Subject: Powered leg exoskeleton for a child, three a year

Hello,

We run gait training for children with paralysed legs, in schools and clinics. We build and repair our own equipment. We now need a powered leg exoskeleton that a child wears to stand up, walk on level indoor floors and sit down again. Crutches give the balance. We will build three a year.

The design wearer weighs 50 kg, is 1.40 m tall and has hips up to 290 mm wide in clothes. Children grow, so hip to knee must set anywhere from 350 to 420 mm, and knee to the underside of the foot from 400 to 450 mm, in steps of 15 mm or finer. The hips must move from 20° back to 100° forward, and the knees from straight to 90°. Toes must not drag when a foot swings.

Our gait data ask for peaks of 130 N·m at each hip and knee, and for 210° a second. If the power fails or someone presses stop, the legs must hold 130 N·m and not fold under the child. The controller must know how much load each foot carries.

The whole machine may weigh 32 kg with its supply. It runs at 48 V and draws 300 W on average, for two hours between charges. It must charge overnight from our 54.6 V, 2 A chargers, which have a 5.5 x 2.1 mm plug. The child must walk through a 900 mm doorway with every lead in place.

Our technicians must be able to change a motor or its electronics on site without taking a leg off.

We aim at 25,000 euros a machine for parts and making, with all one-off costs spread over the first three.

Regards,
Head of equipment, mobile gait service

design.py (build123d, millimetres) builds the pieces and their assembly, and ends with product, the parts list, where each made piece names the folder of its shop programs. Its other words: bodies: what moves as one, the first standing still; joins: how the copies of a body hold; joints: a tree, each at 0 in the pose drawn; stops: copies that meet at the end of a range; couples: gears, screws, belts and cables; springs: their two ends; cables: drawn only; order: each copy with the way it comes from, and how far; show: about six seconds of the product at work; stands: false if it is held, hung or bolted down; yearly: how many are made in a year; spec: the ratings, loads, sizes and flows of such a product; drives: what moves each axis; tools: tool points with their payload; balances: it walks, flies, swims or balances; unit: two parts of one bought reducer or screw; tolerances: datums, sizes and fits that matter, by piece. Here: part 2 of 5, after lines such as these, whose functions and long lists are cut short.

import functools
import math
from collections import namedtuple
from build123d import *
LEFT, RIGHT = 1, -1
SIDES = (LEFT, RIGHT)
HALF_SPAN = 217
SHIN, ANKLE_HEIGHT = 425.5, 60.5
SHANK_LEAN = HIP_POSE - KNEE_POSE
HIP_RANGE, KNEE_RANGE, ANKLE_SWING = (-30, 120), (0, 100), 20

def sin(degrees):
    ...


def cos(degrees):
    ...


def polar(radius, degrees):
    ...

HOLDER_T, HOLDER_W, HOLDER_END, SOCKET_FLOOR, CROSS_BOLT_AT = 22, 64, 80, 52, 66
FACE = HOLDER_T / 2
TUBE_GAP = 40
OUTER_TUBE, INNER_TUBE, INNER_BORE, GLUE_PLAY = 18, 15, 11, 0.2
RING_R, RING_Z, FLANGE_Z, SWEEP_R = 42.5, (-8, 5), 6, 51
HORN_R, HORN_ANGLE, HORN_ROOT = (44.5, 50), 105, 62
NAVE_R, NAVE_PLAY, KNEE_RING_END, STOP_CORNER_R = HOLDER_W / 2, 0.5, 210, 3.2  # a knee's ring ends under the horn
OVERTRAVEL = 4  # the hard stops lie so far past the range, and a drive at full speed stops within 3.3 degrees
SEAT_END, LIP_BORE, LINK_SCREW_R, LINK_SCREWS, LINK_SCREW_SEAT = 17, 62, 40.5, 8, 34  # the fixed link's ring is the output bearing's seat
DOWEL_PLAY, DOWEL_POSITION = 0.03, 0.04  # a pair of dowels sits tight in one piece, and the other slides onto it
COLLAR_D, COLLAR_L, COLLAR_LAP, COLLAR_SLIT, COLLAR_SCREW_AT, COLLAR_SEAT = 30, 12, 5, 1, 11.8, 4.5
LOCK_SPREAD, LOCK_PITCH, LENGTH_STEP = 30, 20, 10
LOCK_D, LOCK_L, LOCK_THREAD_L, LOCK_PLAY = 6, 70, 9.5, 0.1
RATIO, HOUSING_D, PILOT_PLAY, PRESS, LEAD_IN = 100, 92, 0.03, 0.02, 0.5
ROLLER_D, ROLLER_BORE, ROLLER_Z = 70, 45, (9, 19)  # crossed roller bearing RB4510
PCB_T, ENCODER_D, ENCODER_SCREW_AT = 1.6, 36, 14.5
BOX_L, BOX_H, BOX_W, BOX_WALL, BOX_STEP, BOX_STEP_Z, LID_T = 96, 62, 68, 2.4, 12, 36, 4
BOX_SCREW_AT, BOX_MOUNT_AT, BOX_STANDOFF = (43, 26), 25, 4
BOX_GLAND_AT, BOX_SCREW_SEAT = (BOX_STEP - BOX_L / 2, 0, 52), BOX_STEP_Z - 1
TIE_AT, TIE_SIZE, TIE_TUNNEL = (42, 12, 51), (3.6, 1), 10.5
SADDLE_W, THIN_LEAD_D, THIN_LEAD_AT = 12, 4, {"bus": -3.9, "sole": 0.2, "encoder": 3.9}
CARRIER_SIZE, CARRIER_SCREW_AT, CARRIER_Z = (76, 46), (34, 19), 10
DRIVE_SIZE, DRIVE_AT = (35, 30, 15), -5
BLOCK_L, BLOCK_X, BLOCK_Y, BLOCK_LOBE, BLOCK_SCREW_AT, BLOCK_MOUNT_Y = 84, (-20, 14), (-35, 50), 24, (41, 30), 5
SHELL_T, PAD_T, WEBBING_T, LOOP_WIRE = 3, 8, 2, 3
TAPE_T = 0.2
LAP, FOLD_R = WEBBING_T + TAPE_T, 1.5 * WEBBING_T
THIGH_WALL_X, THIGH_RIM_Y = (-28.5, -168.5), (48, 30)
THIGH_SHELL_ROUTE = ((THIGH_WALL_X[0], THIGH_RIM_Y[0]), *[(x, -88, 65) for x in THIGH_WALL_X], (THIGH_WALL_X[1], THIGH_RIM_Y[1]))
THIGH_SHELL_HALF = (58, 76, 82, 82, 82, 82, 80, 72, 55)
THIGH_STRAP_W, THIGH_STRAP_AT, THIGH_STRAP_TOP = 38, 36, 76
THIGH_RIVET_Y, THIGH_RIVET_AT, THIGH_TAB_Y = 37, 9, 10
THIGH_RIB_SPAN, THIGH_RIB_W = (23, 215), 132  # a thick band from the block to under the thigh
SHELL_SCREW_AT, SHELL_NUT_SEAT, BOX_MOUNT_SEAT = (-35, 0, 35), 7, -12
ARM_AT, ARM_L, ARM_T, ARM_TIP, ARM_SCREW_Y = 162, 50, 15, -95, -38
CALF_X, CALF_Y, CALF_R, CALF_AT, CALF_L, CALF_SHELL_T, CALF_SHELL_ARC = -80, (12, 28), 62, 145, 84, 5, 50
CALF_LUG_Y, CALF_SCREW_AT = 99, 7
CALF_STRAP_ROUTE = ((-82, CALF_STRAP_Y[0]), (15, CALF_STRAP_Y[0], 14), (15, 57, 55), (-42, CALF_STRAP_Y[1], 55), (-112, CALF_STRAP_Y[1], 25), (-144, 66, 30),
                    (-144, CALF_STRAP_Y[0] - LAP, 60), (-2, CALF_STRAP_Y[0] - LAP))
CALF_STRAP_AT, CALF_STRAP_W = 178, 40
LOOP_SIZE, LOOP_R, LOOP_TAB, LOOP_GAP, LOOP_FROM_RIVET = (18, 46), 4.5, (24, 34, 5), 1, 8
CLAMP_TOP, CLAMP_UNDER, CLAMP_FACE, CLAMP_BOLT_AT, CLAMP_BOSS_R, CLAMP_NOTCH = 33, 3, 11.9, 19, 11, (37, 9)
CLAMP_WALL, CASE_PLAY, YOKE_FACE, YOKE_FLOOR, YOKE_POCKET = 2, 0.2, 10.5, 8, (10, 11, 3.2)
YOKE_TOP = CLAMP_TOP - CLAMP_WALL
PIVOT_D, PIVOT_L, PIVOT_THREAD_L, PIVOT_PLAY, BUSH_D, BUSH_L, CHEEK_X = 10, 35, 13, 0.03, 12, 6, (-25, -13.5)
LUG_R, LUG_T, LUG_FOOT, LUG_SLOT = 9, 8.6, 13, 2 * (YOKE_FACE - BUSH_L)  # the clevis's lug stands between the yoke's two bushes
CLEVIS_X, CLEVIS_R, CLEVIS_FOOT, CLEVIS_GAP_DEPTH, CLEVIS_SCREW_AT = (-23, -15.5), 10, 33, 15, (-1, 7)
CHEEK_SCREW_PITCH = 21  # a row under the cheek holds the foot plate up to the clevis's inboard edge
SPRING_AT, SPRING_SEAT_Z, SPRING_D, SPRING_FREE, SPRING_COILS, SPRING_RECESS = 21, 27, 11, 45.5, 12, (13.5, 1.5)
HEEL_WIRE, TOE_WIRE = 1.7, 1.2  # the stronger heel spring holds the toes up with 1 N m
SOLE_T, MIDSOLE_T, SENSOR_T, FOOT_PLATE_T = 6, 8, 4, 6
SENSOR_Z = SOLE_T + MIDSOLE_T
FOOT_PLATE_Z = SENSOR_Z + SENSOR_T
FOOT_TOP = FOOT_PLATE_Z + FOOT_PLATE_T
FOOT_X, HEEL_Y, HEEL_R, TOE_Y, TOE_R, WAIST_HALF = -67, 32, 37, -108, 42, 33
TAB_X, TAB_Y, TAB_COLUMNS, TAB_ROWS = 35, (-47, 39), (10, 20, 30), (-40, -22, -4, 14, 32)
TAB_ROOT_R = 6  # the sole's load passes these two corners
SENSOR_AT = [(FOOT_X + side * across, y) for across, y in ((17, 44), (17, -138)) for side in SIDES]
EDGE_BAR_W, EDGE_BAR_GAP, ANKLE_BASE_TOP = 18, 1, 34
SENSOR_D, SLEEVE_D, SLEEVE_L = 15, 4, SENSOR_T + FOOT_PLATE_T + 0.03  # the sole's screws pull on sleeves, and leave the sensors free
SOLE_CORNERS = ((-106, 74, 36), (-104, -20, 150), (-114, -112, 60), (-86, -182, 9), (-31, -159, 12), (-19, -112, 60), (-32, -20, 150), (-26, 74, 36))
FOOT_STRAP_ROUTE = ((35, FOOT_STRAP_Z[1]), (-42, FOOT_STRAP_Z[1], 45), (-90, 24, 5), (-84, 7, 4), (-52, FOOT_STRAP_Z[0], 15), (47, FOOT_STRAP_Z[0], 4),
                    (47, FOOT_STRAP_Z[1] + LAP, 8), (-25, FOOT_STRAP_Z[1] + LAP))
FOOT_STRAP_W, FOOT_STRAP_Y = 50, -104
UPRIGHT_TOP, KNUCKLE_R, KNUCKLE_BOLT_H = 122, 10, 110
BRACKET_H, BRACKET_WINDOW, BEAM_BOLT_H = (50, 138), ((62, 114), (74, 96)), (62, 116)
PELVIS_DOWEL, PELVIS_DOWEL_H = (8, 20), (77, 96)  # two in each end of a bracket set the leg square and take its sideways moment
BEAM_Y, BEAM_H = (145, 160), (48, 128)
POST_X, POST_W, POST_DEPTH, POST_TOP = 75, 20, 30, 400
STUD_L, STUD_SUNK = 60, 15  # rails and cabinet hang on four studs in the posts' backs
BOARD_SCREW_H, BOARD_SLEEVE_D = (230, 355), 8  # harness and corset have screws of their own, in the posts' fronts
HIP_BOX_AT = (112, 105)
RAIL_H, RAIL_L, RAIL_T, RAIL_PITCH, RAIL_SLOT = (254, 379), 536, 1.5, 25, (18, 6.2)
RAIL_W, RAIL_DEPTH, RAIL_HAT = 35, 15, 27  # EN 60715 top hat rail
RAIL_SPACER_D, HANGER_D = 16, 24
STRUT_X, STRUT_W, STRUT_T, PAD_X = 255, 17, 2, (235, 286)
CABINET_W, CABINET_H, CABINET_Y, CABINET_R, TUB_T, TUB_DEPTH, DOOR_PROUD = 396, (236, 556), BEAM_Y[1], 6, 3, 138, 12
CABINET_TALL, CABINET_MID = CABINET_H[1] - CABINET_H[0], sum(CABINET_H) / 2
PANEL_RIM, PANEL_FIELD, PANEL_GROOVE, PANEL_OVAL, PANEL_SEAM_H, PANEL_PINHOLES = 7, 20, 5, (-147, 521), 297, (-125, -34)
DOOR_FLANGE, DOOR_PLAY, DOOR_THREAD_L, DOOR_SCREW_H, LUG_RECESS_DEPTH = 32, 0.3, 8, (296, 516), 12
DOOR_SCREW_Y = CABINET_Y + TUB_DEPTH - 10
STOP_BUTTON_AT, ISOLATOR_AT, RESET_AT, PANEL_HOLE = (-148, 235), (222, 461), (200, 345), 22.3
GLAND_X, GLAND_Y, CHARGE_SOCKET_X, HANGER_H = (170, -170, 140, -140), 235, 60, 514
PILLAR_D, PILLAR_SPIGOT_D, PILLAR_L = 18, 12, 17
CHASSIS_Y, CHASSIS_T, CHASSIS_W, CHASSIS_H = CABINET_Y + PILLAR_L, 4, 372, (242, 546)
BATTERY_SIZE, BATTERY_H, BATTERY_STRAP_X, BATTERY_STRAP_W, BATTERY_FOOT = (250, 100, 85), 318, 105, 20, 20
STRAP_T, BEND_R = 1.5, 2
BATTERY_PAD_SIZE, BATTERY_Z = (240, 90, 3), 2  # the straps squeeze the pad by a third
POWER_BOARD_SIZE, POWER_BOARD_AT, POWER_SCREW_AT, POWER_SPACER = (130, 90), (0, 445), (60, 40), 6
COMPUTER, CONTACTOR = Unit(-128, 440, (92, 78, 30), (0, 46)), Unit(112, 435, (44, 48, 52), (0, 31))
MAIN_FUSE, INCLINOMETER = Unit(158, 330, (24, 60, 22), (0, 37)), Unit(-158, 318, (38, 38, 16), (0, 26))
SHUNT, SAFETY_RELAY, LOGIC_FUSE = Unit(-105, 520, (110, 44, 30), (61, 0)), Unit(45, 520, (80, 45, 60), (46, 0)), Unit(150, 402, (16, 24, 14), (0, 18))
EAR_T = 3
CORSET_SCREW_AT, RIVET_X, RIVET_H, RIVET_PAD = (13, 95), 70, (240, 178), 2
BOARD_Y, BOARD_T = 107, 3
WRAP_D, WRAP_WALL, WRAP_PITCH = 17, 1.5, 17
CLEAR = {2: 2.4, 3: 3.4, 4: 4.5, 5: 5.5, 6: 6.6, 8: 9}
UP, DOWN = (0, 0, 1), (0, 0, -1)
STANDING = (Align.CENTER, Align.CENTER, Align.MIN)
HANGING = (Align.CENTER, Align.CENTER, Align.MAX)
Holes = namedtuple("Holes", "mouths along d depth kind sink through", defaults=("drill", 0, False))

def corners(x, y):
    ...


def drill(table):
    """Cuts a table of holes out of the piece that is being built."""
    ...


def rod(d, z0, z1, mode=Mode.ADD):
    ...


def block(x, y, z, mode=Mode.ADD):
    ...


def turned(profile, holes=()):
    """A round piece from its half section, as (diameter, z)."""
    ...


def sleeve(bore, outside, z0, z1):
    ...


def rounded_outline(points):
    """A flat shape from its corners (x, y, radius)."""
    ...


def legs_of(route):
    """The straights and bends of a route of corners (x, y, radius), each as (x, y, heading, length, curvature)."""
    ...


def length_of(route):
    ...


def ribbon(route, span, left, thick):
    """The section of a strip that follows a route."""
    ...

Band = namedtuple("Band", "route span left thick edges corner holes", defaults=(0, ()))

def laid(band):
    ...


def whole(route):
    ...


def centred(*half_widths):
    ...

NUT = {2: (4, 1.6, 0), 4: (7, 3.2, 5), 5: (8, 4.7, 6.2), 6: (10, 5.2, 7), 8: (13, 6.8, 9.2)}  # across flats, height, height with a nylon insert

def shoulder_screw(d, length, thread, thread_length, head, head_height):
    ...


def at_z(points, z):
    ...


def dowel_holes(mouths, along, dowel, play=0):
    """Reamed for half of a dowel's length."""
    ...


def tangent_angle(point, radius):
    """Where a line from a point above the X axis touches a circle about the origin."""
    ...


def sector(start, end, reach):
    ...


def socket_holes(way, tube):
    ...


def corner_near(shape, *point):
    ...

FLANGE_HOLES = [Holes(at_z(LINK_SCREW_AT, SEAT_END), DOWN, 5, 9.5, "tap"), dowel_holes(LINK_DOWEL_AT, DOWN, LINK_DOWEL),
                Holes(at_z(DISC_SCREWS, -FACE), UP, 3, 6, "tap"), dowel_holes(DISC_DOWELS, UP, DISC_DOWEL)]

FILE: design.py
def fixed_link(side, length, swing, horn):
    """The fixed side of a hip or knee: a ring round the roller bearing, on a bar that runs up the limb.
    The bar keeps its full thickness under the ring, right up to the output link's nave, and its two flanks there are the hard stops."""
    first, last = swing[0] - OVERTRAVEL, swing[1] + OVERTRAVEL
    paddle = (2 * length, HOLDER_W)
    with BuildSketch() as guard:
        touch = polar(HORN_R[1], 180 + tangent_angle((HORN_ROOT, HOLDER_W / 2), HORN_R[1]))
        Circle(HORN_R[1])
        Polygon((0, 0), (-HORN_ROOT, 0), (-HORN_ROOT, -HOLDER_W / 2), touch, align=None)
        Polygon(*sector(195, 180 + HORN_ANGLE, 90), align=None, mode=Mode.INTERSECT)
    with BuildSketch() as ring_room:
        Circle(HORN_R[0])
        Polygon(*sector(KNEE_RING_END - OVERTRAVEL, 360, 90), align=None, mode=Mode.INTERSECT)
    with BuildSketch() as plan:
        Rectangle(length, HOLDER_W, align=(Align.MAX, Align.CENTER))
        if not horn:
            Rectangle(*paddle, rotation=first, mode=Mode.SUBTRACT)
        Circle(HOUSING_D / 2)
        for root in [Vector(v) for v in plan.vertices() if v.X < 0 and abs(math.hypot(v.X, v.Y) - HOUSING_D / 2) < 0.01]:
            fillet(corner_near(plan, root.X, root.Y), 8 if abs(root.Y) > HOLDER_W / 2 - 0.01 else STOP_CORNER_R)
        if horn:
            add(guard.sketch)
            fillet(corner_near(plan, *polar(HOUSING_D / 2, 180 + HORN_ANGLE)), 3.5)
    with BuildSketch() as under_ring:
        add(plan.sketch)
        Circle(NAVE_R + NAVE_PLAY, mode=Mode.SUBTRACT)
        Polygon(*sector(HORN_ANGLE - 180 if horn else first, last, 2 * length), align=None, mode=Mode.SUBTRACT)
        with Locations(Rot(0, 0, first), Rot(0, 0, last)):
            Rectangle(*paddle, align=(Align.MIN, Align.CENTER), mode=Mode.SUBTRACT)
        if horn:
            add(ring_room.sketch, mode=Mode.SUBTRACT)
            for radius in (HORN_R[0], NAVE_R + NAVE_PLAY):
                fillet(corner_near(under_ring, *polar(radius, KNEE_RING_END - OVERTRAVEL)), STOP_CORNER_R)
    with BuildPart() as piece:
        extrude(Pos(0, 0, FLANGE_Z) * plan.sketch, amount=FACE - FLANGE_Z, dir=UP)
        extrude(Pos(0, 0, FLANGE_Z) * under_ring.sketch, amount=FACE + FLANGE_Z, dir=DOWN)
        rod(HOUSING_D, FACE, SEAT_END)
        add(turned([(0, FLANGE_Z), (LIP_BORE, FLANGE_Z), (LIP_BORE, ROLLER_Z[0]), (ROLLER_D, ROLLER_Z[0]), (ROLLER_D, SEAT_END - 0.3),
                    (ROLLER_D + 0.6, SEAT_END), (0, SEAT_END)]), mode=Mode.SUBTRACT)
        if side == RIGHT:
            mirror(about=Plane.XZ, mode=Mode.REPLACE)
    return piece.part


KNEE_LINK_HOLES = FLANGE_HOLES + socket_holes(-1, INNER_TUBE)


def knee_link(side):
    with BuildPart() as piece:
        add(fixed_link(side, HOLDER_END, KNEE_RANGE, horn=True))
        drill(KNEE_LINK_HOLES)
    return piece.part


def make_left_knee_link():
    return knee_link(LEFT)


def make_right_knee_link():
    return knee_link(RIGHT)


def upright_holes(side):
    return [*FLANGE_HOLES,
            Holes([(-CORSET_SCREW_AT[1], way * CORSET_SCREW_AT[0], -FACE) for way in SIDES], UP, 5, 12, "tap"),
            Holes([(-KNUCKLE_BOLT_H, -side * HOLDER_W / 2, 0)], (0, side, 0), CLEAR[8], HOLDER_W, through=True),
            Holes([(-BEAM_BOLT_H[0], side * HOLDER_W / 2, 0)], (0, -side, 0), 8, 16, "tap"),
            dowel_holes([(-h, side * HOLDER_W / 2, 0) for h in PELVIS_DOWEL_H], (0, -side, 0), PELVIS_DOWEL, DOWEL_PLAY)]


def hip_upright(side):
    with BuildPart() as piece:
        add(fixed_link(side, UPRIGHT_TOP, (-HIP_RANGE[1], -HIP_RANGE[0]), horn=False))
        fillet(piece.faces().sort_by(Axis.X)[0].edges().filter_by(Axis.Y), KNUCKLE_R)
        drill(upright_holes(side))
    return piece.part


def make_left_hip_upright():
    return hip_upright(LEFT)


def make_right_hip_upright():
    return hip_upright(RIGHT)


COLLAR_INSIDE = [(INNER_TUBE + 1, COLLAR_L), (INNER_TUBE, COLLAR_L - LEAD_IN), (INNER_TUBE, COLLAR_LAP), (OUTER_TUBE, COLLAR_LAP),
                 (OUTER_TUBE, LEAD_IN), (OUTER_TUBE + 1, 0)]
COLLAR_OUTSIDE = [(COLLAR_D - 1, 0), (COLLAR_D, LEAD_IN), (COLLAR_D, COLLAR_L - LEAD_IN), (COLLAR_D - 1, COLLAR_L)]
COLLAR_HOLES = [Holes([(COLLAR_SCREW_AT, COLLAR_D / 2, COLLAR_L / 2)], (0, -1, 0), 6, COLLAR_D / 2 - COLLAR_SEAT, "flat"),
                Holes([(COLLAR_SCREW_AT, COLLAR_SEAT, COLLAR_L / 2)], (0, -1, 0), CLEAR[3], COLLAR_SEAT, "flat"),
                Holes([(COLLAR_SCREW_AT, 0, COLLAR_L / 2)], (0, -1, 0), 3, 12, "tap", through=True)]


def make_collar():
    """A slit collar with a stepped bore: it grips the end of the outer tube and the inner tube together, and takes their play out."""
    with BuildPart() as piece:
        add(turned(COLLAR_OUTSIDE + COLLAR_INSIDE, COLLAR_HOLES))
        block((0, COLLAR_D), (-COLLAR_SLIT / 2, COLLAR_SLIT / 2), (0, COLLAR_L), Mode.SUBTRACT)
    return piece.part


# ================================================================ driver boxes: X to the front, Z outboard
BOX_MOUNTS = [(side * BOX_MOUNT_AT, 0) for side in SIDES]
LID_BOSS_TOP = 6


def make_driver_box():
    """Its four screws are reached from outboard, so it lifts off its board with the lid left on the robot."""
    x, y, w = BOX_L / 2, BOX_H / 2, BOX_WALL
    with BuildPart() as piece:
        block((-x, x), (-y, y), (LID_T, BOX_STEP_Z))
        block((BOX_STEP - x, x), (-y, y), (BOX_STEP_Z, BOX_W))
        fillet(piece.edges().filter_by(Axis.Z).filter_by(lambda e: abs(e.center().X) > x - 1), 1)
        block((w - x, x - w), (w - y, y - w), (LID_T, BOX_STEP_Z - w), Mode.SUBTRACT)
        block((BOX_STEP + w - x, x - w), (w - y, y - w), (LID_T, BOX_W - w), Mode.SUBTRACT)
        block((0, x), (w - y, y - w), (BOX_STEP_Z, BOX_W - w), Mode.SUBTRACT)
        with Locations(*corners(*BOX_SCREW_AT)):
            block((-4, 4), (-4, 4), (LID_T, BOX_SCREW_SEAT))
        with Locations(*[(TIE_AT[0], side * TIE_AT[1], TIE_AT[2]) for side in SIDES]):  # saddles for the ties
            block((-4, 4), (-SADDLE_W / 2, SADDLE_W / 2), (WRAP_D / 2, BOX_W - w - TIE_AT[2]))
            block((-2, 2), (-SADDLE_W / 2, SADDLE_W / 2), (TIE_TUNNEL, TIE_TUNNEL + 2), Mode.SUBTRACT)
        drill([Holes(at_z(corners(*BOX_SCREW_AT), LID_T), UP, CLEAR[3], BOX_STEP_Z), Holes(at_z(corners(*BOX_SCREW_AT), BOX_SCREW_SEAT), UP, 6.2, BOX_W),
               Holes([BOX_GLAND_AT], (1, 0, 0), 12.3, w)])
    return piece.part


def make_box_lid():
    with BuildPart() as piece:
        with BuildSketch():
            RectangleRounded(BOX_L, BOX_H, 2)
        extrude(amount=LID_T)
        with Locations(*corners(*CARRIER_SCREW_AT)):
            rod(7, LID_T, CARRIER_Z)
        with Locations(*BOX_MOUNTS):
            rod(11, LID_T, LID_BOSS_TOP)
        drill([Holes(at_z(corners(*BOX_SCREW_AT), 0), UP, 4, LID_T), Holes(at_z(corners(*CARRIER_SCREW_AT), CARRIER_Z), DOWN, 2.3, 7),
               Holes(at_z(BOX_MOUNTS, 0), UP, 5, LID_BOSS_TOP)])
    return piece.part


def board(size, screws):
    with BuildPart() as piece:
        with BuildSketch():
            Rectangle(*size)
            with Locations(*corners(*screws)):
                Circle(1.6, mode=Mode.SUBTRACT)
        extrude(amount=PCB_T)
    return piece.part


def make_carrier_board():
    return board(CARRIER_SIZE, CARRIER_SCREW_AT)


def make_servo_drive():
    length, width, height = DRIVE_SIZE
    with BuildPart() as piece:
        Box(length, width, height, align=STANDING)
        with Locations((0, 0, height)), GridLocations(0, 4, 1, 7):
            Box(length, 2, 4, align=HANGING, mode=Mode.SUBTRACT)
    return piece.part


def make_cable_tie():
    """As drawn tight round a loom and through its saddle, with the tail cut off."""
    wide, thick = TIE_SIZE
    with BuildPart() as piece:
        with BuildSketch():
            for grow, mode in ((thick, Mode.ADD), (0, Mode.SUBTRACT)):
                Circle(WRAP_D / 2 + grow, mode=mode)
                Rectangle(WRAP_D + 2 * grow, TIE_TUNNEL + grow, align=(Align.CENTER, Align.MIN), mode=mode)
            with Locations((0, -WRAP_D / 2 - 2.3)):
                Rectangle(5, 4)
        extrude(amount=wide / 2, both=True)
    return piece.part


def make_lead_tie():
    """The same tie round a saddle and the thin leads that lie under it."""
    wide, thick = TIE_SIZE
    under = WRAP_D / 2 - THIN_LEAD_D
    with BuildPart() as piece:
        with BuildSketch():
            with Locations((0, (under + TIE_TUNNEL) / 2)):
                RectangleRounded(SADDLE_W + 2 * thick, TIE_TUNNEL - under + 2 * thick, thick)
                Rectangle(SADDLE_W, TIE_TUNNEL - under, mode=Mode.SUBTRACT)
            with Locations((0, under - 2.3)):
                Rectangle(5, 4)
        extrude(amount=wide / 2, both=True)
    return piece.part


def make_spiral_wrap(points):
    """Spiral wrap as it lies round a loom; its turns are drawn as slanted slits."""
    with BuildPart() as piece:
        with BuildLine() as path:
            line = Spline(*points)
        with BuildSketch(Plane(line @ 0, z_dir=line % 0)):
            Circle(WRAP_D / 2)
            Circle(WRAP_D / 2 - WRAP_WALL, mode=Mode.SUBTRACT)
        sweep(path=path.line)
        turns = round(line.length / WRAP_PITCH)
        for k in range(1, turns):
            here, way = line @ (k / turns), line % (k / turns)
            with Locations(Plane(here, x_dir=way.cross(Vector(0.3, 1, 0.2).cross(way)), z_dir=way).location * Rot(14, 0, 0) * Pos(-4.5, 0, 0)):
                Box(WRAP_D + 2, WRAP_D + 4, 1.6, mode=Mode.SUBTRACT)
    return piece.part


# ================================================================ thigh and calf cuffs
TUBES = [(0, side * TUBE_GAP / 2) for side in SIDES]
BLOCK_MOUNTS = [(BLOCK_MOUNT_Y, side * BOX_MOUNT_AT) for side in SIDES]
BLOCK_SCREWS = [(BLOCK_SCREW_AT[0], side * BLOCK_SCREW_AT[1]) for side in SIDES]
SHELL_SCREWS = [(BLOCK_MOUNT_Y, z) for z in SHELL_SCREW_AT]
BOX_SEAT_X, BLOCK_SCREW_SEAT, BLOCK_NUT_SEAT = BLOCK_X[1] + BOX_STANDOFF, 6, -9


def nut_pockets(d, x, points, depth):
    """Pockets for nuts, from their seats along X."""
    with BuildSketch(Plane.YZ.offset(x)) as pockets:
        with Locations(*points):
            RegularPolygon(NUT[d][0] / 2 + 0.15, 6, major_radius=False, rotation=30 * (d == 4))
    extrude(pockets.sketch, amount=depth, mode=Mode.SUBTRACT)


def tube_bores(length):
    return Holes(at_z(TUBES, -length / 2), UP, OUTER_TUBE, length, "ream", OUTER_TUBE + 1, True)


def tube_seats(length):
    """Reamed in one jig at the links' spacing, with a lead-in at each end."""
    bores = tube_bores(length)
    drill([bores, bores._replace(mouths=at_z(TUBES, length / 2), along=DOWN)])


LOCK_WAYS = Holes([(0, -LOCK_L / 2, side * LOCK_SPREAD / 2) for side in SIDES], (0, 1, 0), LOCK_D + 0.4, LOCK_L)  # from the rear


def lock_seats():
    """Room for the length bolt and its head in either way, and slots for the nuts that open toward -X."""
    flats, _, height = NUT[5]
    drill([LOCK_WAYS, Holes(LOCK_WAYS.mouths, (0, -1, 0), 11.5, 20), LOCK_WAYS._replace(depth=LOCK_L + LOCK_THREAD_L + 1)])
    with Locations(*LOCK_WAYS.mouths):
        block((-30, 0.6 * flats), (LOCK_L, LOCK_L + height + 0.3), (-flats / 2 - 0.1, flats / 2 + 0.1), Mode.SUBTRACT)


def make_lock_bolt():
    """Shoulder screw ISO 7379, 6 x 70, with an M5 end."""
    return shoulder_screw(LOCK_D, LOCK_L, 5, LOCK_THREAD_L, 10, 4.5)


def make_thigh_block():
    (inboard, outboard), (rear, front) = BLOCK_X, BLOCK_Y
    outline = rounded_outline([(inboard, rear, 3), (outboard, rear, 13), (outboard, 30, 20), (9, front, 2), (inboard + 5, front, 2), (inboard, 30, 20)])
    with BuildPart() as piece:
        extrude(outline, amount=BLOCK_L / 2, both=True)
        block((0, BOX_SEAT_X), (BLOCK_MOUNT_Y - 9, BLOCK_MOUNT_Y + 9), (-BLOCK_L / 2, BLOCK_L / 2))
        with BuildSketch(Plane.YZ):
            waist = BLOCK_L / 2 - BLOCK_LOBE
            Polygon((front, -waist), (front, waist), (front - 14, waist - 14), (front - 14, 14 - waist), align=None)
        extrude(amount=30, both=True, mode=Mode.SUBTRACT)
        block((-1, 1), (TUBE_GAP / 2, front), (-BLOCK_L, BLOCK_L), Mode.SUBTRACT)
        nut_pockets(4, BLOCK_NUT_SEAT, BLOCK_SCREWS, -12)
        nut_pockets(5, SHELL_NUT_SEAT, SHELL_SCREWS, 12)
        lock_seats()
        tube_seats(BLOCK_L)
        drill([Holes([(inboard, *p) for p in BLOCK_MOUNTS + BLOCK_SCREWS], (1, 0, 0), CLEAR[4], 40),
               Holes([(inboard, *p) for p in BLOCK_MOUNTS], (1, 0, 0), 7.6, BOX_MOUNT_SEAT - inboard),
               Holes([(inboard, *p) for p in SHELL_SCREWS], (1, 0, 0), CLEAR[5], 30),
               Holes([(BLOCK_SCREW_SEAT, *p) for p in BLOCK_SCREWS], (1, 0, 0), 7.6, 10)])
    return piece.part


THIGH_SHELL = Band(THIGH_SHELL_ROUTE, whole(THIGH_SHELL_ROUTE), 0, SHELL_T, centred(*THIGH_SHELL_HALF), 18)
THIGH_LINER = Band(THIGH_SHELL_ROUTE, (-7, length_of(THIGH_SHELL_ROUTE) + 7), -(SHELL_T + PAD_T) / 2, PAD_T, centred(*[w + 10 for w in THIGH_SHELL_HALF]), 24)
THIGH_RIB_T = BLOCK_X[0] - THIGH_WALL_X[0]
THIGH_RIB = Band(THIGH_SHELL_ROUTE, THIGH_RIB_SPAN, THIGH_RIB_T / 2, THIGH_RIB_T, centred(THIGH_RIB_W / 2, THIGH_RIB_W / 2), 12)
SHELL_INSIDE_X, STRAP_ROOT_X, THIGH_TAB_X = THIGH_WALL_X[0] - SHELL_T / 2, THIGH_WALL_X[0] + (SHELL_T + WEBBING_T) / 2, THIGH_WALL_X[1] - SHELL_T / 2
STRAP_FOLD_X, STRAP_FOLD_Y = THIGH_TAB_X - LOOP_WIRE / 2, THIGH_TAB_Y + LOOP_FROM_RIVET + LOOP_SIZE[0] - (LOOP_WIRE + WEBBING_T) / 2
THIGH_STRAP_ROUTE = ((STRAP_ROOT_X, THIGH_RIVET_Y - THIGH_RIVET_AT), (STRAP_ROOT_X, THIGH_STRAP_TOP, 30), (STRAP_FOLD_X + FOLD_R, THIGH_STRAP_TOP, 38),
                     *[(STRAP_FOLD_X + side * FOLD_R, STRAP_FOLD_Y, FOLD_R) for side in SIDES], (STRAP_FOLD_X - FOLD_R, THIGH_STRAP_TOP + LAP, 38),
                     (-60, THIGH_STRAP_TOP + LAP))
THIGH_STRAP = Band(THIGH_STRAP_ROUTE, whole(THIGH_STRAP_ROUTE), 0, WEBBING_T, centred(THIGH_STRAP_W / 2, THIGH_STRAP_W / 2), 0,
                   [(THIGH_RIVET_AT, side * THIGH_RIVET_AT, 4.2) for side in SIDES])
THIGH_RIVETS = [(THIGH_RIVET_Y, z) for z in (way * THIGH_STRAP_AT + side * THIGH_RIVET_AT for way in SIDES for side in SIDES)]
THIGH_TABS = [(THIGH_TAB_X, THIGH_TAB_Y, way * THIGH_STRAP_AT) for way in SIDES]


def make_thigh_shell():
    with BuildPart() as piece:
        add(laid(THIGH_SHELL))
        add(laid(THIGH_RIB))
        drill([Holes([(SHELL_INSIDE_X, *p) for p in SHELL_SCREWS], (1, 0, 0), CLEAR[5], BLOCK_X[0] - SHELL_INSIDE_X, sink=11.2),
               Holes([*[(SHELL_INSIDE_X, *p) for p in THIGH_RIVETS], *THIGH_TABS], (1, 0, 0), 4.2, SHELL_T)])
    return piece.part


def make_thigh_liner():
    return laid(THIGH_LINER)


def make_thigh_strap():
    return laid(THIGH_STRAP)


CALF_SCREWS = [CALF_X + side * CALF_SCREW_AT for side in SIDES]
CALF_SCREW_SEAT = CALF_LUG_Y + 10


def make_calf_arm():
    legs = legs_of(CALF_STRAP_ROUTE)
    start, front = sum(leg[3] for leg in legs[:2]), sum(leg[3] for leg in legs[:6])
    crescent = ribbon(CALF_STRAP_ROUTE, (start + 40, front + legs[6][0] - ARM_TIP), (WEBBING_T + ARM_T) / 2, ARM_T)
    body = rounded_outline([(-14, -48, 5), (14, -48, 13), (14, 28, 0), (7, 50, 0), (-30, 91, 0), (-37, 88, 0), (-14, 61, 40)])
    with BuildPart() as piece:
        extrude(crescent, amount=ARM_L / 2, both=True)
        extrude(body, amount=ARM_L / 2, both=True)
        block((-1, 1), (-50, -TUBE_GAP / 2), (-ARM_L, ARM_L), Mode.SUBTRACT)
        nut_pockets(4, BLOCK_NUT_SEAT, [(ARM_SCREW_Y, 0)], -8)
        lock_seats()
        tube_seats(ARM_L)
        drill([Holes([(-14, ARM_SCREW_Y, 0)], (1, 0, 0), CLEAR[4], 28), Holes([(BLOCK_SCREW_SEAT, ARM_SCREW_Y, 0)], (1, 0, 0), 7.6, 10),
               Holes([(x, CALF_LUG_Y, 0) for x in CALF_SCREWS], (0, 1, 0), CLEAR[4], ARM_T),
               Holes([(x, CALF_SCREW_SEAT, 0) for x in CALF_SCREWS], (0, 1, 0), 7.6, ARM_T)])
    return piece.part


def make_calf_shell():
    """About the middle of the cuff's front arc."""
    lug, level = CALF_LUG_Y - CALF_Y[1], ARM_AT - CALF_AT
    with BuildPart() as piece:
        with BuildSketch():
            SlotArc(Edge.make_circle(CALF_R + CALF_SHELL_T / 2, start_angle=90 - CALF_SHELL_ARC, end_angle=90 + CALF_SHELL_ARC), CALF_SHELL_T)
        extrude(amount=CALF_L / 2, both=True)
        block((-13, 13), (CALF_R + 1, lug), (level - ARM_L / 2, CALF_L / 2))
        with PolarLocations(CALF_R, 2, 96 - CALF_SHELL_ARC, 2 * (2 * CALF_SHELL_ARC - 12)):
            Box(20, 4, CALF_L - 12, mode=Mode.SUBTRACT)
        drill([Holes([(x - CALF_X, lug, level) for x in CALF_SCREWS], (0, -1, 0), 5, 8)])
    return piece.part


CUFF_HALF, CUFF_REAR = CALF_R - PAD_T / 2, CALF_Y[0] - CALF_Y[1] - CALF_R + PAD_T / 2
CUFF_TONGUE = CUFF_REAR + PAD_T + TAPE_T
CALF_CUFF_ROUTE = ((-10, CUFF_TONGUE), (CUFF_HALF, CUFF_TONGUE, 40), (CUFF_HALF, CUFF_HALF, CUFF_HALF - 4.2), (-CUFF_HALF, CUFF_HALF, CUFF_HALF - 4.2),
                   (-CUFF_HALF, CUFF_REAR, 48), (30, CUFF_REAR))
CALF_CUFF = Band(CALF_CUFF_ROUTE, whole(CALF_CUFF_ROUTE), 0, PAD_T, centred(CALF_L / 2, CALF_L / 2))
CALF_STRAP = Band(CALF_STRAP_ROUTE, whole(CALF_STRAP_ROUTE), 0, WEBBING_T, centred(CALF_STRAP_W / 2, CALF_STRAP_W / 2))


def make_calf_cuff():
    return laid(CALF_CUFF)


def make_calf_strap():
    return laid(CALF_STRAP)


# ================================================================ ankle and foot
YOKE_HALF = HOLDER_W / 2 - CLAMP_WALL
YOKE_HOLES = [Holes([(0, 0, YOKE_FACE)], DOWN, BUSH_D, 2 * YOKE_FACE, "ream", through=True),
              Holes([(-CLAMP_UNDER, side * SPRING_AT, 0) for side in SIDES], (-1, 0, 0), *SPRING_RECESS, "flat"),
              Holes([(-YOKE_TOP, y, 0) for _, y in TUBES], (1, 0, 0), INNER_TUBE + GLUE_PLAY, YOKE_TOP - YOKE_FLOOR, "flat", INNER_TUBE + GLUE_PLAY + 0.6),
              *[Holes([(-CLAMP_BOLT_AT, side * YOKE_HALF, 0)], (0, -side, 0), 4.2, YOKE_HALF + 1) for side in SIDES]]


def clamp_plan(top, half, notch_r, boss_r):
    """About the ankle's axis, with X down the shank."""
    with BuildSketch() as plan:
        with Locations((-(top + CLAMP_UNDER) / 2, 0)):
            Rectangle(top - CLAMP_UNDER, 2 * half)
        Circle(boss_r)
        with Locations((-CLAMP_NOTCH[0], 0)):
            Circle(notch_r, mode=Mode.SUBTRACT)
        fillet([corner_near(plan, -CLAMP_UNDER, side * boss_r) for side in SIDES], 1.6)
    return plan.sketch


def make_ankle_yoke():
    """Holds both tubes, and straddles the clevis's lug on two bushes."""
    depth, half, radius = YOKE_POCKET
    with BuildPart() as piece:
        extrude(clamp_plan(YOKE_TOP, YOKE_HALF, CLAMP_NOTCH[1] + CLAMP_WALL, YOKE_FACE), amount=YOKE_FACE, both=True)
        block((-CLAMP_UNDER, YOKE_FACE), (-YOKE_HALF, YOKE_HALF), (-LUG_SLOT / 2, LUG_SLOT / 2), Mode.SUBTRACT)
        with BuildSketch(Plane.YZ.offset(-CLAMP_UNDER)):
            RectangleRounded(2 * half, LUG_SLOT, radius)
        extrude(amount=CLAMP_UNDER - depth, mode=Mode.SUBTRACT)
        drill(YOKE_HOLES)
    return piece.part


def make_ankle_clamp():
    """A cap over the yoke, open below."""
    with BuildPart() as piece:
        extrude(clamp_plan(CLAMP_TOP, HOLDER_W / 2, CLAMP_NOTCH[1], CLAMP_BOSS_R), amount=CLAMP_FACE, both=True)
        fillet(piece.edges().filter_by(Axis.Z).group_by(Axis.X)[0].filter_by(lambda edge: abs(edge.center().Y) > YOKE_HALF), 1.5)
        extrude(clamp_plan(YOKE_TOP, YOKE_HALF, CLAMP_NOTCH[1] + CLAMP_WALL - CASE_PLAY, CLAMP_BOSS_R + 1), amount=YOKE_FACE + CASE_PLAY, both=True,
                mode=Mode.SUBTRACT)
        drill([Holes([(0, 0, CLAMP_FACE)], DOWN, PIVOT_D + 1, 2 * CLAMP_FACE),
               Holes([(-CLAMP_TOP, y, 0) for _, y in TUBES], (1, 0, 0), INNER_TUBE + 2 * CASE_PLAY, CLAMP_WALL),
               Holes([(-CLAMP_BOLT_AT, HOLDER_W / 2, 0)], (0, -1, 0), CLEAR[4], HOLDER_W)])
    return piece.part


CLEVIS_H = ANKLE_HEIGHT - FOOT_TOP
CLEVIS_SCREWS = [(CLEVIS_SCREW_AT[0], side * CLEVIS_SCREW_AT[1]) for side in SIDES]
CHEEK_SCREWS = [(sum(CLEVIS_X) / 2, k * CHEEK_SCREW_PITCH) for k in (-1, 0, 1)]
CLEVIS_HOLES = [Holes([(0, 0, LUG_T / 2)], DOWN, PIVOT_D, LUG_T / 2 - CLEVIS_X[0], "ream", through=True),
                Holes([(CLEVIS_H, y, x) for x, y in CLEVIS_SCREWS], (-1, 0, 0), 5, 14, "tap"),
                Holes([(CLEVIS_H, y, x) for x, y in CHEEK_SCREWS], (-1, 0, 0), 4, 12, "tap")]

def pedestal(radius, foot):
    """A round head about the ankle's axis on a wide foot, with X downward."""
    toe = (CLEVIS_H - 3, foot)
    upper = [(CLEVIS_H, foot), toe, polar(radius, tangent_angle(toe, radius))]
    with BuildSketch() as plan:
        Circle(radius)
        Polygon(*upper, *[(x, -y) for x, y in reversed(upper)], align=None)
    return plan.sketch


def make_ankle_clevis():
    """Holds the pivot bolt in a cheek and a lug; the same piece, turned round, serves the other foot."""
    with BuildPart() as piece:
        extrude(Pos(0, 0, CLEVIS_X[0]) * pedestal(CLEVIS_R, CLEVIS_FOOT), amount=CLEVIS_X[1] - CLEVIS_X[0], dir=UP)
        extrude(Pos(0, 0, CLEVIS_X[1]) * pedestal(LUG_R, LUG_FOOT), amount=LUG_T / 2 - CLEVIS_X[1], dir=UP)
        block((-CLEVIS_R, CLEVIS_GAP_DEPTH), (-CLEVIS_FOOT, CLEVIS_FOOT), (CLEVIS_X[1], -LUG_T / 2), Mode.SUBTRACT)
        drill(CLEVIS_HOLES)
    return piece.part


ANKLE_SCREWS = [(0, TAB_ROWS[0]), (0, TAB_ROWS[-1])]
ANKLE_SCREW_SEAT = ANKLE_BASE_TOP - 3


LUG_OPENING = (-LUG_FOOT - CASE_PLAY, LUG_FOOT + CASE_PLAY)


def make_ankle_cheek():
    """A cover over the clevis's cheek; the same piece, turned round, serves the other foot."""
    half = TAB_Y[1]
    outline = rounded_outline([(-half, FOOT_TOP, 0), (half, FOOT_TOP, 0), (half, ANKLE_BASE_TOP + 6, 8), (0, ANKLE_HEIGHT + 20, 16),
                               (-half, ANKLE_BASE_TOP + 6, 8)])
    clevis = Plane((CLEVIS_X[0] - CASE_PLAY, 0, ANKLE_HEIGHT), x_dir=DOWN, z_dir=(1, 0, 0))
    with BuildPart() as piece:
        extrude(Plane.YZ.offset(CHEEK_X[0]) * outline, amount=CHEEK_X[1] - CHEEK_X[0])
        extrude(clevis * pedestal(CLEVIS_R + CASE_PLAY, CLEVIS_FOOT + 2 * CASE_PLAY), amount=CLEVIS_X[1] - CLEVIS_X[0] + 2 * CASE_PLAY, dir=(1, 0, 0),
                mode=Mode.SUBTRACT)
        block((CLEVIS_X[1], CHEEK_X[1]), LUG_OPENING, (FOOT_TOP, ANKLE_HEIGHT - CLEVIS_GAP_DEPTH + CASE_PLAY), Mode.SUBTRACT)
        drill([Holes([(CHEEK_X[0], 0, ANKLE_HEIGHT)], (1, 0, 0), 16.6, 3), Holes([(CLEVIS_X[1], 0, ANKLE_HEIGHT)], (1, 0, 0), PIVOT_D + 1, 3)])
    return piece.part


def ankle_block(side):
    """It drops over the clevis's lug and seats the springs; the yoke meets its two slopes at the ends of the ankle's swing."""
    def slope(y):
        return y, ANKLE_HEIGHT + (CLAMP_UNDER - abs(y) * sin(ANKLE_SWING)) / cos(ANKLE_SWING), 0
    front, rear = TAB_Y
    base = rounded_outline([(front, FOOT_TOP, 0), (rear, FOOT_TOP, 0), (rear, ANKLE_BASE_TOP, 2), (30, ANKLE_BASE_TOP, 3), slope(29), slope(0), slope(-29),
                            (-35, 44, 3), (-36, ANKLE_BASE_TOP, 3), (front, ANKLE_BASE_TOP, 2)])
    with BuildPart() as piece:
        extrude(Plane.YZ.offset(CHEEK_X[1]) * base, amount=CLAMP_FACE - CHEEK_X[1])
        drill([Holes([(CHEEK_X[1], 0, ANKLE_HEIGHT)], (1, 0, 0), 2 * CLAMP_BOSS_R + 4.6, 30)])
        block((CHEEK_X[1], LUG_SLOT / 2), LUG_OPENING, (FOOT_TOP, ANKLE_HEIGHT), Mode.SUBTRACT)
        drill([Holes([(0, way * SPRING_AT, SPRING_SEAT_Z) for way in SIDES], UP, SPRING_D + 1, 40),
               Holes(at_z(ANKLE_SCREWS, FOOT_TOP), UP, CLEAR[4], 10), Holes(at_z(ANKLE_SCREWS, ANKLE_SCREW_SEAT), UP, 8, 40)])
        if side == RIGHT:
            mirror(about=Plane.YZ, mode=Mode.REPLACE)
    return piece.part


def make_left_ankle_block():
    return ankle_block(LEFT)


def make_right_ankle_block():
    return ankle_block(RIGHT)


def make_pivot_bolt():
    """Shoulder screw ISO 7379, 10 x 35, with an M8 end."""
    return shoulder_screw(PIVOT_D - PIVOT_PLAY, PIVOT_L, 8, PIVOT_THREAD_L, 16, 7)


def spring_length(way):
    """From the seat to the recess under the yoke; way is 1 for the spring at the heel, -1 for that at the toe."""
    return ANKLE_HEIGHT - SPRING_SEAT_Z + (CLAMP_UNDER + SPRING_RECESS[1] - (way * SPRING_AT + SPRING_D / 2) * sin(SHANK_LEAN)) / cos(SHANK_LEAN)


def make_heel_spring():
    return sleeve(SPRING_D - 2 * HEEL_WIRE, SPRING_D, 0, spring_length(1))


def make_toe_spring():
    return sleeve(SPRING_D - 2 * TOE_WIRE, SPRING_D, 0, spring_length(-1))


def footprint(grow):
    heel, toe, waist = HEEL_R + grow, TOE_R + grow, WAIST_HALF + grow
    with BuildSketch() as shape:
        with BuildLine():
            ThreePointArc((FOOT_X + heel, HEEL_Y), (FOOT_X, HEEL_Y + heel), (FOOT_X - heel, HEEL_Y))
            ThreePointArc((FOOT_X + toe, TOE_Y), (FOOT_X, TOE_Y - toe), (FOOT_X - toe, TOE_Y))
            for side in SIDES:
                ThreePointArc((FOOT_X + side * heel, HEEL_Y), (FOOT_X + side * waist, -25), (FOOT_X + side * toe, TOE_Y))
        make_face()
    return shape.sketch


def make_foot_plate():
    """The same plate, turned over, serves the other foot."""
    rim_holes = [(FOOT_X + x, centre + y) for centre, radius, middle in ((HEEL_Y, HEEL_R - 6, 90), (TOE_Y, TOE_R - 6, 270))
                 for x, y in [polar(radius, middle + a) for a in ((-60, -30, 0, 30, 60) if middle == 90 else (-55, 0, 55))]]
    with BuildPart() as piece:
        with BuildSketch() as plan:
            add(footprint(0))
            with Locations(((FOOT_X + TAB_X) / 2, sum(TAB_Y) / 2)):
                RectangleRounded(TAB_X - FOOT_X, TAB_Y[1] - TAB_Y[0], 2)
            fillet([corner_near(plan, FOOT_X + WAIST_HALF, y) for y in TAB_Y], TAB_ROOT_R)
            for d, holes in ((SLEEVE_D + 0.3, [(x, y) for x in TAB_COLUMNS for y in TAB_ROWS] + SENSOR_AT), (CLEAR[4], ANKLE_SCREWS + CHEEK_SCREWS),
                             (CLEAR[5], CLEVIS_SCREWS), (4, rim_holes)):
                with Locations(*holes):
                    Circle(d / 2, mode=Mode.SUBTRACT)
        extrude(amount=FOOT_PLATE_T / 2, both=True)
    return piece.part


MIDSOLE_HOLES = [Holes(at_z(SENSOR_AT, MIDSOLE_T / 2), DOWN, 2.3, MIDSOLE_T, through=True)]


def make_midsole():
    with BuildPart() as piece:
        extrude(footprint(2), amount=MIDSOLE_T / 2, both=True)
        drill(MIDSOLE_HOLES)
    return piece.part


def make_sole():
    with BuildPart() as piece:
        extrude(rounded_outline(SOLE_CORNERS), amount=SOLE_T / 2, both=True)
        drill([Holes(at_z(SENSOR_AT, SOLE_T / 2), DOWN, 5, SOLE_T)])  # room for the screws' tips
    return piece.part


BAR_AT = (TAB_X - EDGE_BAR_W / 2, sum(TAB_Y) / 2)
BAR_SCREWS, BAR_SENSORS = [(TAB_COLUMNS[-1], TAB_ROWS[0]), (TAB_COLUMNS[-1], TAB_ROWS[-1])], [(BAR_AT[0], TAB_ROWS[1]), (BAR_AT[0], TAB_ROWS[-2])]


def make_edge_bar():
    """Takes the leg's load from the outer edge of the tab to the floor, through two sensors in its top."""
    screws, sensors = ([(x - BAR_AT[0], y - BAR_AT[1], SENSOR_Z) for x, y in points] for points in (BAR_SCREWS, BAR_SENSORS))
    with BuildPart() as piece:
        with BuildSketch():
            RectangleRounded(EDGE_BAR_W, TAB_Y[1] - TAB_Y[0], 1.5)
        extrude(amount=FOOT_PLATE_Z - EDGE_BAR_GAP)
        with Locations(*sensors):
            block((-EDGE_BAR_W, 0), (-1.5, 1.5), (0, SENSOR_T), Mode.SUBTRACT)
        drill([Holes(sensors, UP, SENSOR_D + 0.4, SENSOR_T), Holes(screws, UP, SLEEVE_D + 0.3, SENSOR_T), Holes(screws, DOWN, 2.3, 10)])
    return piece.part


FOOT_STRAP = Band(FOOT_STRAP_ROUTE, whole(FOOT_STRAP_ROUTE), 0, WEBBING_T, centred(FOOT_STRAP_W / 2, FOOT_STRAP_W / 2))


def make_foot_strap():
    return laid(FOOT_STRAP)


# ================================================================ back frame
HIP_BOX_SCREWS = [(HIP_BOX_AT[0] + side * BOX_MOUNT_AT, HIP_BOX_AT[1]) for side in SIDES]
BRACKET_HOLES = [Holes(at_z(HIP_BOX_SCREWS, FACE), DOWN, CLEAR[4], HOLDER_T, through=True),
                 Holes([(HOLDER_W / 2, KNUCKLE_BOLT_H, 0)], (1, 0, 0), 8, 19, "tap"), Holes([(BEAM_Y[0], BEAM_BOLT_H[1], 0)], (-1, 0, 0), 8, 18, "tap"),
                 *[Holes([(end, BEAM_BOLT_H[0], 0)], (way, 0, 0), d, (BEAM_Y[0] - HOLDER_W / 2) / 2 + 1)
                   for end, way, d in ((HOLDER_W / 2, 1, CLEAR[8]), (BEAM_Y[0], -1, 10))],
                 *[dowel_holes([(end, h, 0) for h in PELVIS_DOWEL_H], (way, 0, 0), PELVIS_DOWEL) for end, way in ((HOLDER_W / 2, 1), (BEAM_Y[0], -1))]]


def make_pelvis_bracket():
    """From a hip upright back to the beam: X to the rear, Y up."""
    (x0, x1), (y0, y1) = BRACKET_WINDOW
    with BuildPart() as piece:
        block((HOLDER_W / 2, BEAM_Y[0]), BRACKET_H, (-FACE, FACE))
        fillet(piece.faces().sort_by(Axis.Y)[-1].edges().filter_by(Axis.X), KNUCKLE_R)
        with BuildSketch():
            with Locations(((x0 + x1) / 2, (y0 + y1) / 2)):
                RectangleRounded(x1 - x0, y1 - y0, 7)
        extrude(amount=FACE, both=True, mode=Mode.SUBTRACT)
        drill(BRACKET_HOLES)
    return piece.part


BEAM_T = BEAM_Y[1] - BEAM_Y[0]
BEAM_HOLES = [Holes([(side * HALF_SPAN, BEAM_Y[0], h) for side in SIDES for h in BEAM_BOLT_H], (0, 1, 0), CLEAR[8], BEAM_T, through=True),
              Holes([(side * POST_X, BEAM_Y[0], h) for side in SIDES for h in BEAM_BOLT_H], (0, 1, 0), 8, BEAM_T, "tap", through=True),
              Holes([(side * HALF_SPAN, BEAM_Y[0], h) for side in SIDES for h in PELVIS_DOWEL_H], (0, 1, 0), PELVIS_DOWEL[0], BEAM_T, "ream", through=True)]


def make_pelvis_beam():
    with BuildPart() as piece:
        block((-HALF_SPAN - FACE, HALF_SPAN + FACE), BEAM_Y, BEAM_H)
        drill(BEAM_HOLES)
    return piece.part


POST_HOLES = [Holes([(0, -POST_DEPTH / 2, h) for h in BEAM_BOLT_H], (0, 1, 0), CLEAR[8], POST_DEPTH, through=True),
              Holes([(0, -POST_DEPTH / 2, h) for h in BOARD_SCREW_H], (0, 1, 0), 6, 13, "tap"),
              Holes([(0, POST_DEPTH / 2, h) for h in RAIL_H], (0, -1, 0), 6, STUD_SUNK + 2, "tap")]


def make_post():
    with BuildPart() as piece:
        with BuildSketch(Plane.XY.offset(BEAM_H[0])):
            Rectangle(POST_W, POST_DEPTH)
        extrude(amount=POST_TOP - BEAM_H[0])
        drill(POST_HOLES)
    return piece.part


def make_rail():
    """Along X, with its web on Y = 0 and its flanges toward -Y."""
    half = [(0, RAIL_HAT / 2, 2), (RAIL_T - RAIL_DEPTH, RAIL_HAT / 2, 0.5), (RAIL_T - RAIL_DEPTH, RAIL_W / 2, 0), (-RAIL_DEPTH, RAIL_W / 2, 0),
            (-RAIL_DEPTH, RAIL_HAT / 2 - RAIL_T, 2), (-RAIL_T, RAIL_HAT / 2 - RAIL_T, 0.5)]
    section = rounded_outline([*half, *[(y, -z, r) for y, z, r in reversed(half)]])
    with BuildPart() as piece:
        extrude(Plane.YZ * section, amount=RAIL_L / 2, both=True)
        with BuildSketch(Plane.XZ):
            with GridLocations(RAIL_PITCH, 0, RAIL_L // RAIL_PITCH, 1):
                SlotOverall(*RAIL_SLOT)
        extrude(amount=RAIL_T, mode=Mode.SUBTRACT)
    return piece.part


RAIL_SPACER_L, HANGER_L = RAIL_DEPTH - RAIL_T, CABINET_Y - BOARD_Y - BOARD_T


def make_rail_spacer():
    return sleeve(CLEAR[6], RAIL_SPACER_D, 0, RAIL_SPACER_L)


def make_hanger():
    """Holds the top of the harness off the cabinet."""
    return sleeve(CLEAR[6], HANGER_D, 0, HANGER_L)


def make_end_strut():
    span = RAIL_H[1] - RAIL_H[0]
    with BuildPart() as piece:
        with BuildSketch():
            RectangleRounded(STRUT_W, span + 20, 3)
            with GridLocations(0, span, 1, 2):
                Circle(CLEAR[5] / 2, mode=Mode.SUBTRACT)
            with GridLocations(0, 50, 1, 2):
                SlotOverall(38, 5.5, rotation=90, mode=Mode.SUBTRACT)
        extrude(amount=STRUT_T)
    return piece.part


def make_corner_pad():
    start, end = PAD_X
    middle = RAIL_DEPTH / 2 - 1
    with BuildPart() as piece:
        with BuildSketch(Plane.XZ):
            with BuildLine():
                Spline((21, start), (22.5, start + 9), (24.5, start + 23), (22, start + 36), (14, end - 4), (7, end))
                Polyline((7, end), (0, end), (0, start), (21, start))
            make_face()
        revolve(axis=Axis.Z)
        block((-RAIL_W / 2 - 0.1, RAIL_W / 2 + 0.1), (middle - RAIL_DEPTH - 0.1, middle + 0.1), (start, RAIL_L / 2), Mode.SUBTRACT)
        block((-30, 30), (middle, middle + STRUT_T + 0.2), (start, STRUT_X + STRUT_W / 2 + 0.3), Mode.SUBTRACT)
        block((-5.5, 5.5), (middle, middle + 11), (start, STRUT_X + 6), Mode.SUBTRACT)
    return piece.part


# ================================================================ cabinet: X across, Y up, Z toward the wearer or the door
FRAME_STUDS = [(side * POST_X, h) for side in SIDES for h in RAIL_H]
PANEL_SEAM = (2, 1)
DOOR_Y, DOOR_W = CABINET_Y + TUB_DEPTH + DOOR_PROUD, CABINET_W - 2 * TUB_T


def hollow_box(width, tall, radius, depth, floor):
    """A box about the cabinet's middle, from z = 0 down, that is open below."""
    for inset, start, mode in ((0, 0, Mode.ADD), (TUB_T, -floor, Mode.SUBTRACT)):
        with BuildSketch(Plane.XY.offset(start)) as section, Locations((0, CABINET_MID)):
            RectangleRounded(width - 2 * inset, tall - 2 * inset, max(radius - inset, 1))
        extrude(section.sketch, amount=-depth - start, mode=mode)


def make_cabinet_tub():
    """The body of a moulded enclosure, with its back on z = 0; its draft is left out."""
    x, top, foot, w = CABINET_W / 2, CABINET_H[1], CABINET_H[0] + PANEL_RIM, TUB_T
    rim, field = (x - PANEL_RIM, top - PANEL_RIM), (x - PANEL_FIELD, top - PANEL_FIELD)
    channel, middle = PANEL_FIELD - PANEL_RIM, (PANEL_FIELD + PANEL_RIM) / 2
    lugs = [(lug_x, CABINET_MID + lug_h) for lug_x, lug_h in corners(x - middle, CABINET_TALL / 2 - middle)]
    with BuildPart() as piece:
        hollow_box(CABINET_W, CABINET_TALL, CABINET_R, TUB_DEPTH, PANEL_GROOVE + w)
        block((w - field[0], field[0] - w), (CABINET_H[0] + w, field[1] - w), (-w, -PANEL_GROOVE - w), Mode.SUBTRACT)
        with BuildSketch():
            add(rounded_outline([(-rim[0], foot, 0), (-field[0], foot, 0), (-field[0], field[1], 2), (*field, 2), (field[0], foot, 0), (rim[0], foot, 0),
                                 (*rim, 0), (-rim[0], rim[1], 0)]))
            with Locations(*[p for side in SIDES for p in ((side * POST_X, field[1]), (side * field[0], top - 66))]):
                Circle(5.5, mode=Mode.SUBTRACT)
        extrude(amount=-PANEL_GROOVE, mode=Mode.SUBTRACT)
        with Locations(*at_z(lugs, -PANEL_GROOVE)):  # the recesses for wall lugs
            Box(channel + 2 * w + 4, channel + 2 * w + 4, LUG_RECESS_DEPTH + w - PANEL_GROOVE, align=HANGING)
            Box(channel, channel, LUG_RECESS_DEPTH - PANEL_GROOVE, align=HANGING, mode=Mode.SUBTRACT)
        with BuildSketch(), Locations(PANEL_OVAL):
            SlotOverall(28, 8)
        extrude(amount=-PANEL_SEAM[1], mode=Mode.SUBTRACT)
        block((-field[0], field[0]), (PANEL_SEAM_H - PANEL_SEAM[0] / 2, PANEL_SEAM_H + PANEL_SEAM[0] / 2), (-PANEL_SEAM[1], 0), Mode.SUBTRACT)
        drill([Holes(at_z(FRAME_STUDS, 0), DOWN, PILLAR_SPIGOT_D + 0.5, w), Holes([(0, HANGER_H, 0)], DOWN, CLEAR[6], w),
               Holes([(at, top - middle, -PANEL_GROOVE) for at in PANEL_PINHOLES], DOWN, 2.5, w),
               Holes([(STOP_BUTTON_AT[0], top, CABINET_Y - STOP_BUTTON_AT[1])], (0, -1, 0), PANEL_HOLE, w),
               Holes([(-x, ISOLATOR_AT[1], CABINET_Y - ISOLATOR_AT[0])], (1, 0, 0), PANEL_HOLE, w),
               Holes([(x, RESET_AT[1], CABINET_Y - RESET_AT[0])], (-1, 0, 0), 12.2, w),
               *[Holes([(at, CABINET_H[0], CABINET_Y - GLAND_Y) for at in row], (0, 1, 0), d, w) for row, d in ((GLAND_X, 16.2), ([CHARGE_SOCKET_X], 8.2))],
               *[Holes([(side * x, h, CABINET_Y - DOOR_SCREW_Y) for h in DOOR_SCREW_H], (-side, 0, 0), CLEAR[4], w) for side in SIDES]])
    return piece.part


DOOR_THREADS = [Holes([(side * DOOR_W / 2, h, DOOR_SCREW_Y - DOOR_Y) for h in DOOR_SCREW_H], (-side, 0, 0), 4, DOOR_THREAD_L) for side in SIDES]


def make_cabinet_door():
    """The enclosure's lid, with its face on z = 0."""
    with BuildPart() as piece:
        hollow_box(DOOR_W, CABINET_TALL - 2 * (TUB_T + DOOR_PLAY), CABINET_R - TUB_T + DOOR_PLAY, DOOR_FLANGE, TUB_T)
        for threads in DOOR_THREADS:
            for x, h, _ in threads.mouths:
                block((x, x + threads.along[0] * DOOR_THREAD_L), (h - 6, h + 6), (-DOOR_FLANGE, 0))
        drill([*DOOR_THREADS, Holes([(10 * column, CABINET_MID + y + 10 * row, 0) for column in range(-6, 7) for row in range(2) for y in (-125, 115)],
                                    DOWN, 5, TUB_T)])
    return piece.part


PILLAR_OUTSIDE = [(PILLAR_SPIGOT_D - 1, 0), (PILLAR_SPIGOT_D, LEAD_IN), (PILLAR_SPIGOT_D, TUB_T), (PILLAR_D, TUB_T), (PILLAR_D, PILLAR_L)]


def make_pillar():
    """Its spigot passes through the cabinet's wall, so the chassis is drawn against the rail through metal alone."""
    return turned([(CLEAR[6], 0), *PILLAR_OUTSIDE, (CLEAR[6], PILLAR_L)])


def ears(unit):
    return [(unit.x + side * unit.ear[0], unit.h + side * unit.ear[1]) for side in SIDES]


UNITS = (COMPUTER, CONTACTOR, MAIN_FUSE, INCLINOMETER, SHUNT, SAFETY_RELAY, LOGIC_FUSE)
UNIT_SCREWS = [p for unit in UNITS for p in ears(unit)]
STRAP_HOLE_AT = BATTERY_SIZE[1] / 2 + BATTERY_FOOT - 6
STRAP_SCREWS = [(x, BATTERY_H + y) for x, y in corners(BATTERY_STRAP_X, STRAP_HOLE_AT)]
POWER_SCREWS = [(POWER_BOARD_AT[0] + x, POWER_BOARD_AT[1] + y) for x, y in corners(*POWER_SCREW_AT)]
CHASSIS_HOLES = [Holes(at_z(UNIT_SCREWS + STRAP_SCREWS, CHASSIS_T), DOWN, 4, CHASSIS_T, "tap", through=True),
                 Holes(at_z(POWER_SCREWS, CHASSIS_T), DOWN, 3, CHASSIS_T, "tap", through=True)]


def make_chassis():
    with BuildPart() as piece:
        with BuildSketch():
            with Locations((0, sum(CHASSIS_H) / 2)):
                RectangleRounded(CHASSIS_W, CHASSIS_H[1] - CHASSIS_H[0], 5)
            with Locations(*FRAME_STUDS):
                Circle(CLEAR[6] / 2, mode=Mode.SUBTRACT)
        extrude(amount=CHASSIS_T)
        drill(CHASSIS_HOLES)
    return piece.part


def make_battery():
    with BuildPart() as piece:
        Box(*BATTERY_SIZE, align=STANDING)
        fillet(piece.edges(), 5)
    return piece.part


def make_battery_pad():
    with BuildPart() as piece:
        with BuildSketch():
            RectangleRounded(*BATTERY_PAD_SIZE[:2], 5)
        extrude(amount=BATTERY_PAD_SIZE[2])
    return piece.part


def make_charge_socket():
    return turned([(0, -13), (6.5, -13), (6.5, -8), (8, -8), (8, 0), (10, 0), (10, 2), (5.6, 2), (5.6, -7), (2, -7), (2, 0), (0, 0)])


STRAP_SIDE, STRAP_CROWN = BATTERY_SIZE[1] / 2 + STRAP_T / 2, BATTERY_Z + BATTERY_SIZE[2] + STRAP_T / 2
BATTERY_STRAP_ROUTE = ((-BATTERY_SIZE[1] / 2 - BATTERY_FOOT, STRAP_T / 2),
                       *[(x, y, BEND_R + STRAP_T / 2) for x, y in ((-STRAP_SIDE, STRAP_T / 2), (-STRAP_SIDE, STRAP_CROWN), (STRAP_SIDE, STRAP_CROWN),
                                                                   (STRAP_SIDE, STRAP_T / 2))],
                       (BATTERY_SIZE[1] / 2 + BATTERY_FOOT, STRAP_T / 2))
BATTERY_STRAP = Band(BATTERY_STRAP_ROUTE, whole(BATTERY_STRAP_ROUTE), 0, STRAP_T, centred(BATTERY_STRAP_W / 2, BATTERY_STRAP_W / 2), 0,
                     [(s, 0, CLEAR[4]) for s in (6, length_of(BATTERY_STRAP_ROUTE) - 6)])


def make_battery_strap():
    return laid(BATTERY_STRAP)


def make_power_board():
    return board(POWER_BOARD_SIZE, POWER_SCREW_AT)


def make_unit(unit):
    with BuildPart() as piece:
        Box(*unit.size, align=STANDING)
        fillet(piece.edges().filter_by(Axis.Z), 3)
        with BuildSketch():
            RectangleRounded(*[2 * at + 12 if at else 14 for at in unit.ear], 4)
            with Locations(*ears(unit._replace(x=0, h=0))):
                Circle(CLEAR[4] / 2, mode=Mode.SUBTRACT)
        extrude(amount=EAR_T)
    return piece.part


def make_switch_body(collar):
    """The bezel and neck of a 22 mm panel switch, with the panel's face at z = 0."""
    return turned([(10, -16), (22, -16), (22, 0), (28, 0), (28, collar - 1), (26, collar), (10, collar)])


def make_contact_block(size):
    with BuildPart() as piece:
        with Locations((0, 0, -TUB_T)):
            Box(*size, align=HANGING)
        fillet(piece.edges().filter_by(Axis.Z), 3)
        rod(22, -16, 0, Mode.SUBTRACT)
    return piece.part


def make_reset_button():
    """A 12 mm push button, with the panel's face at z = 0."""
    return turned([(0, -20), (10, -20), (10, -10), (12, -10), (12, 0), (14, 0), (14, 5), (9, 5), (9, 11), (8, 12), (0, 12)])


def make_mushroom():
    return turned([(0, 0), (10, 0), (10, 13), (20, 13), (22, 17), (38, 18), (40, 20), (40, 22.5), (34, 25), (18, 26.5), (0, 27)])


def make_isolator_knob():
    with BuildPart() as piece:
        add(turned([(0, 0), (10, 0), (10, 12), (27, 12), (26, 17), (0, 17)]))
        block((-12.5, 12.5), (-5, 5), (17, 30))
        fillet(piece.faces().sort_by(Axis.Z)[-1].edges(), 2)
    return piece.part
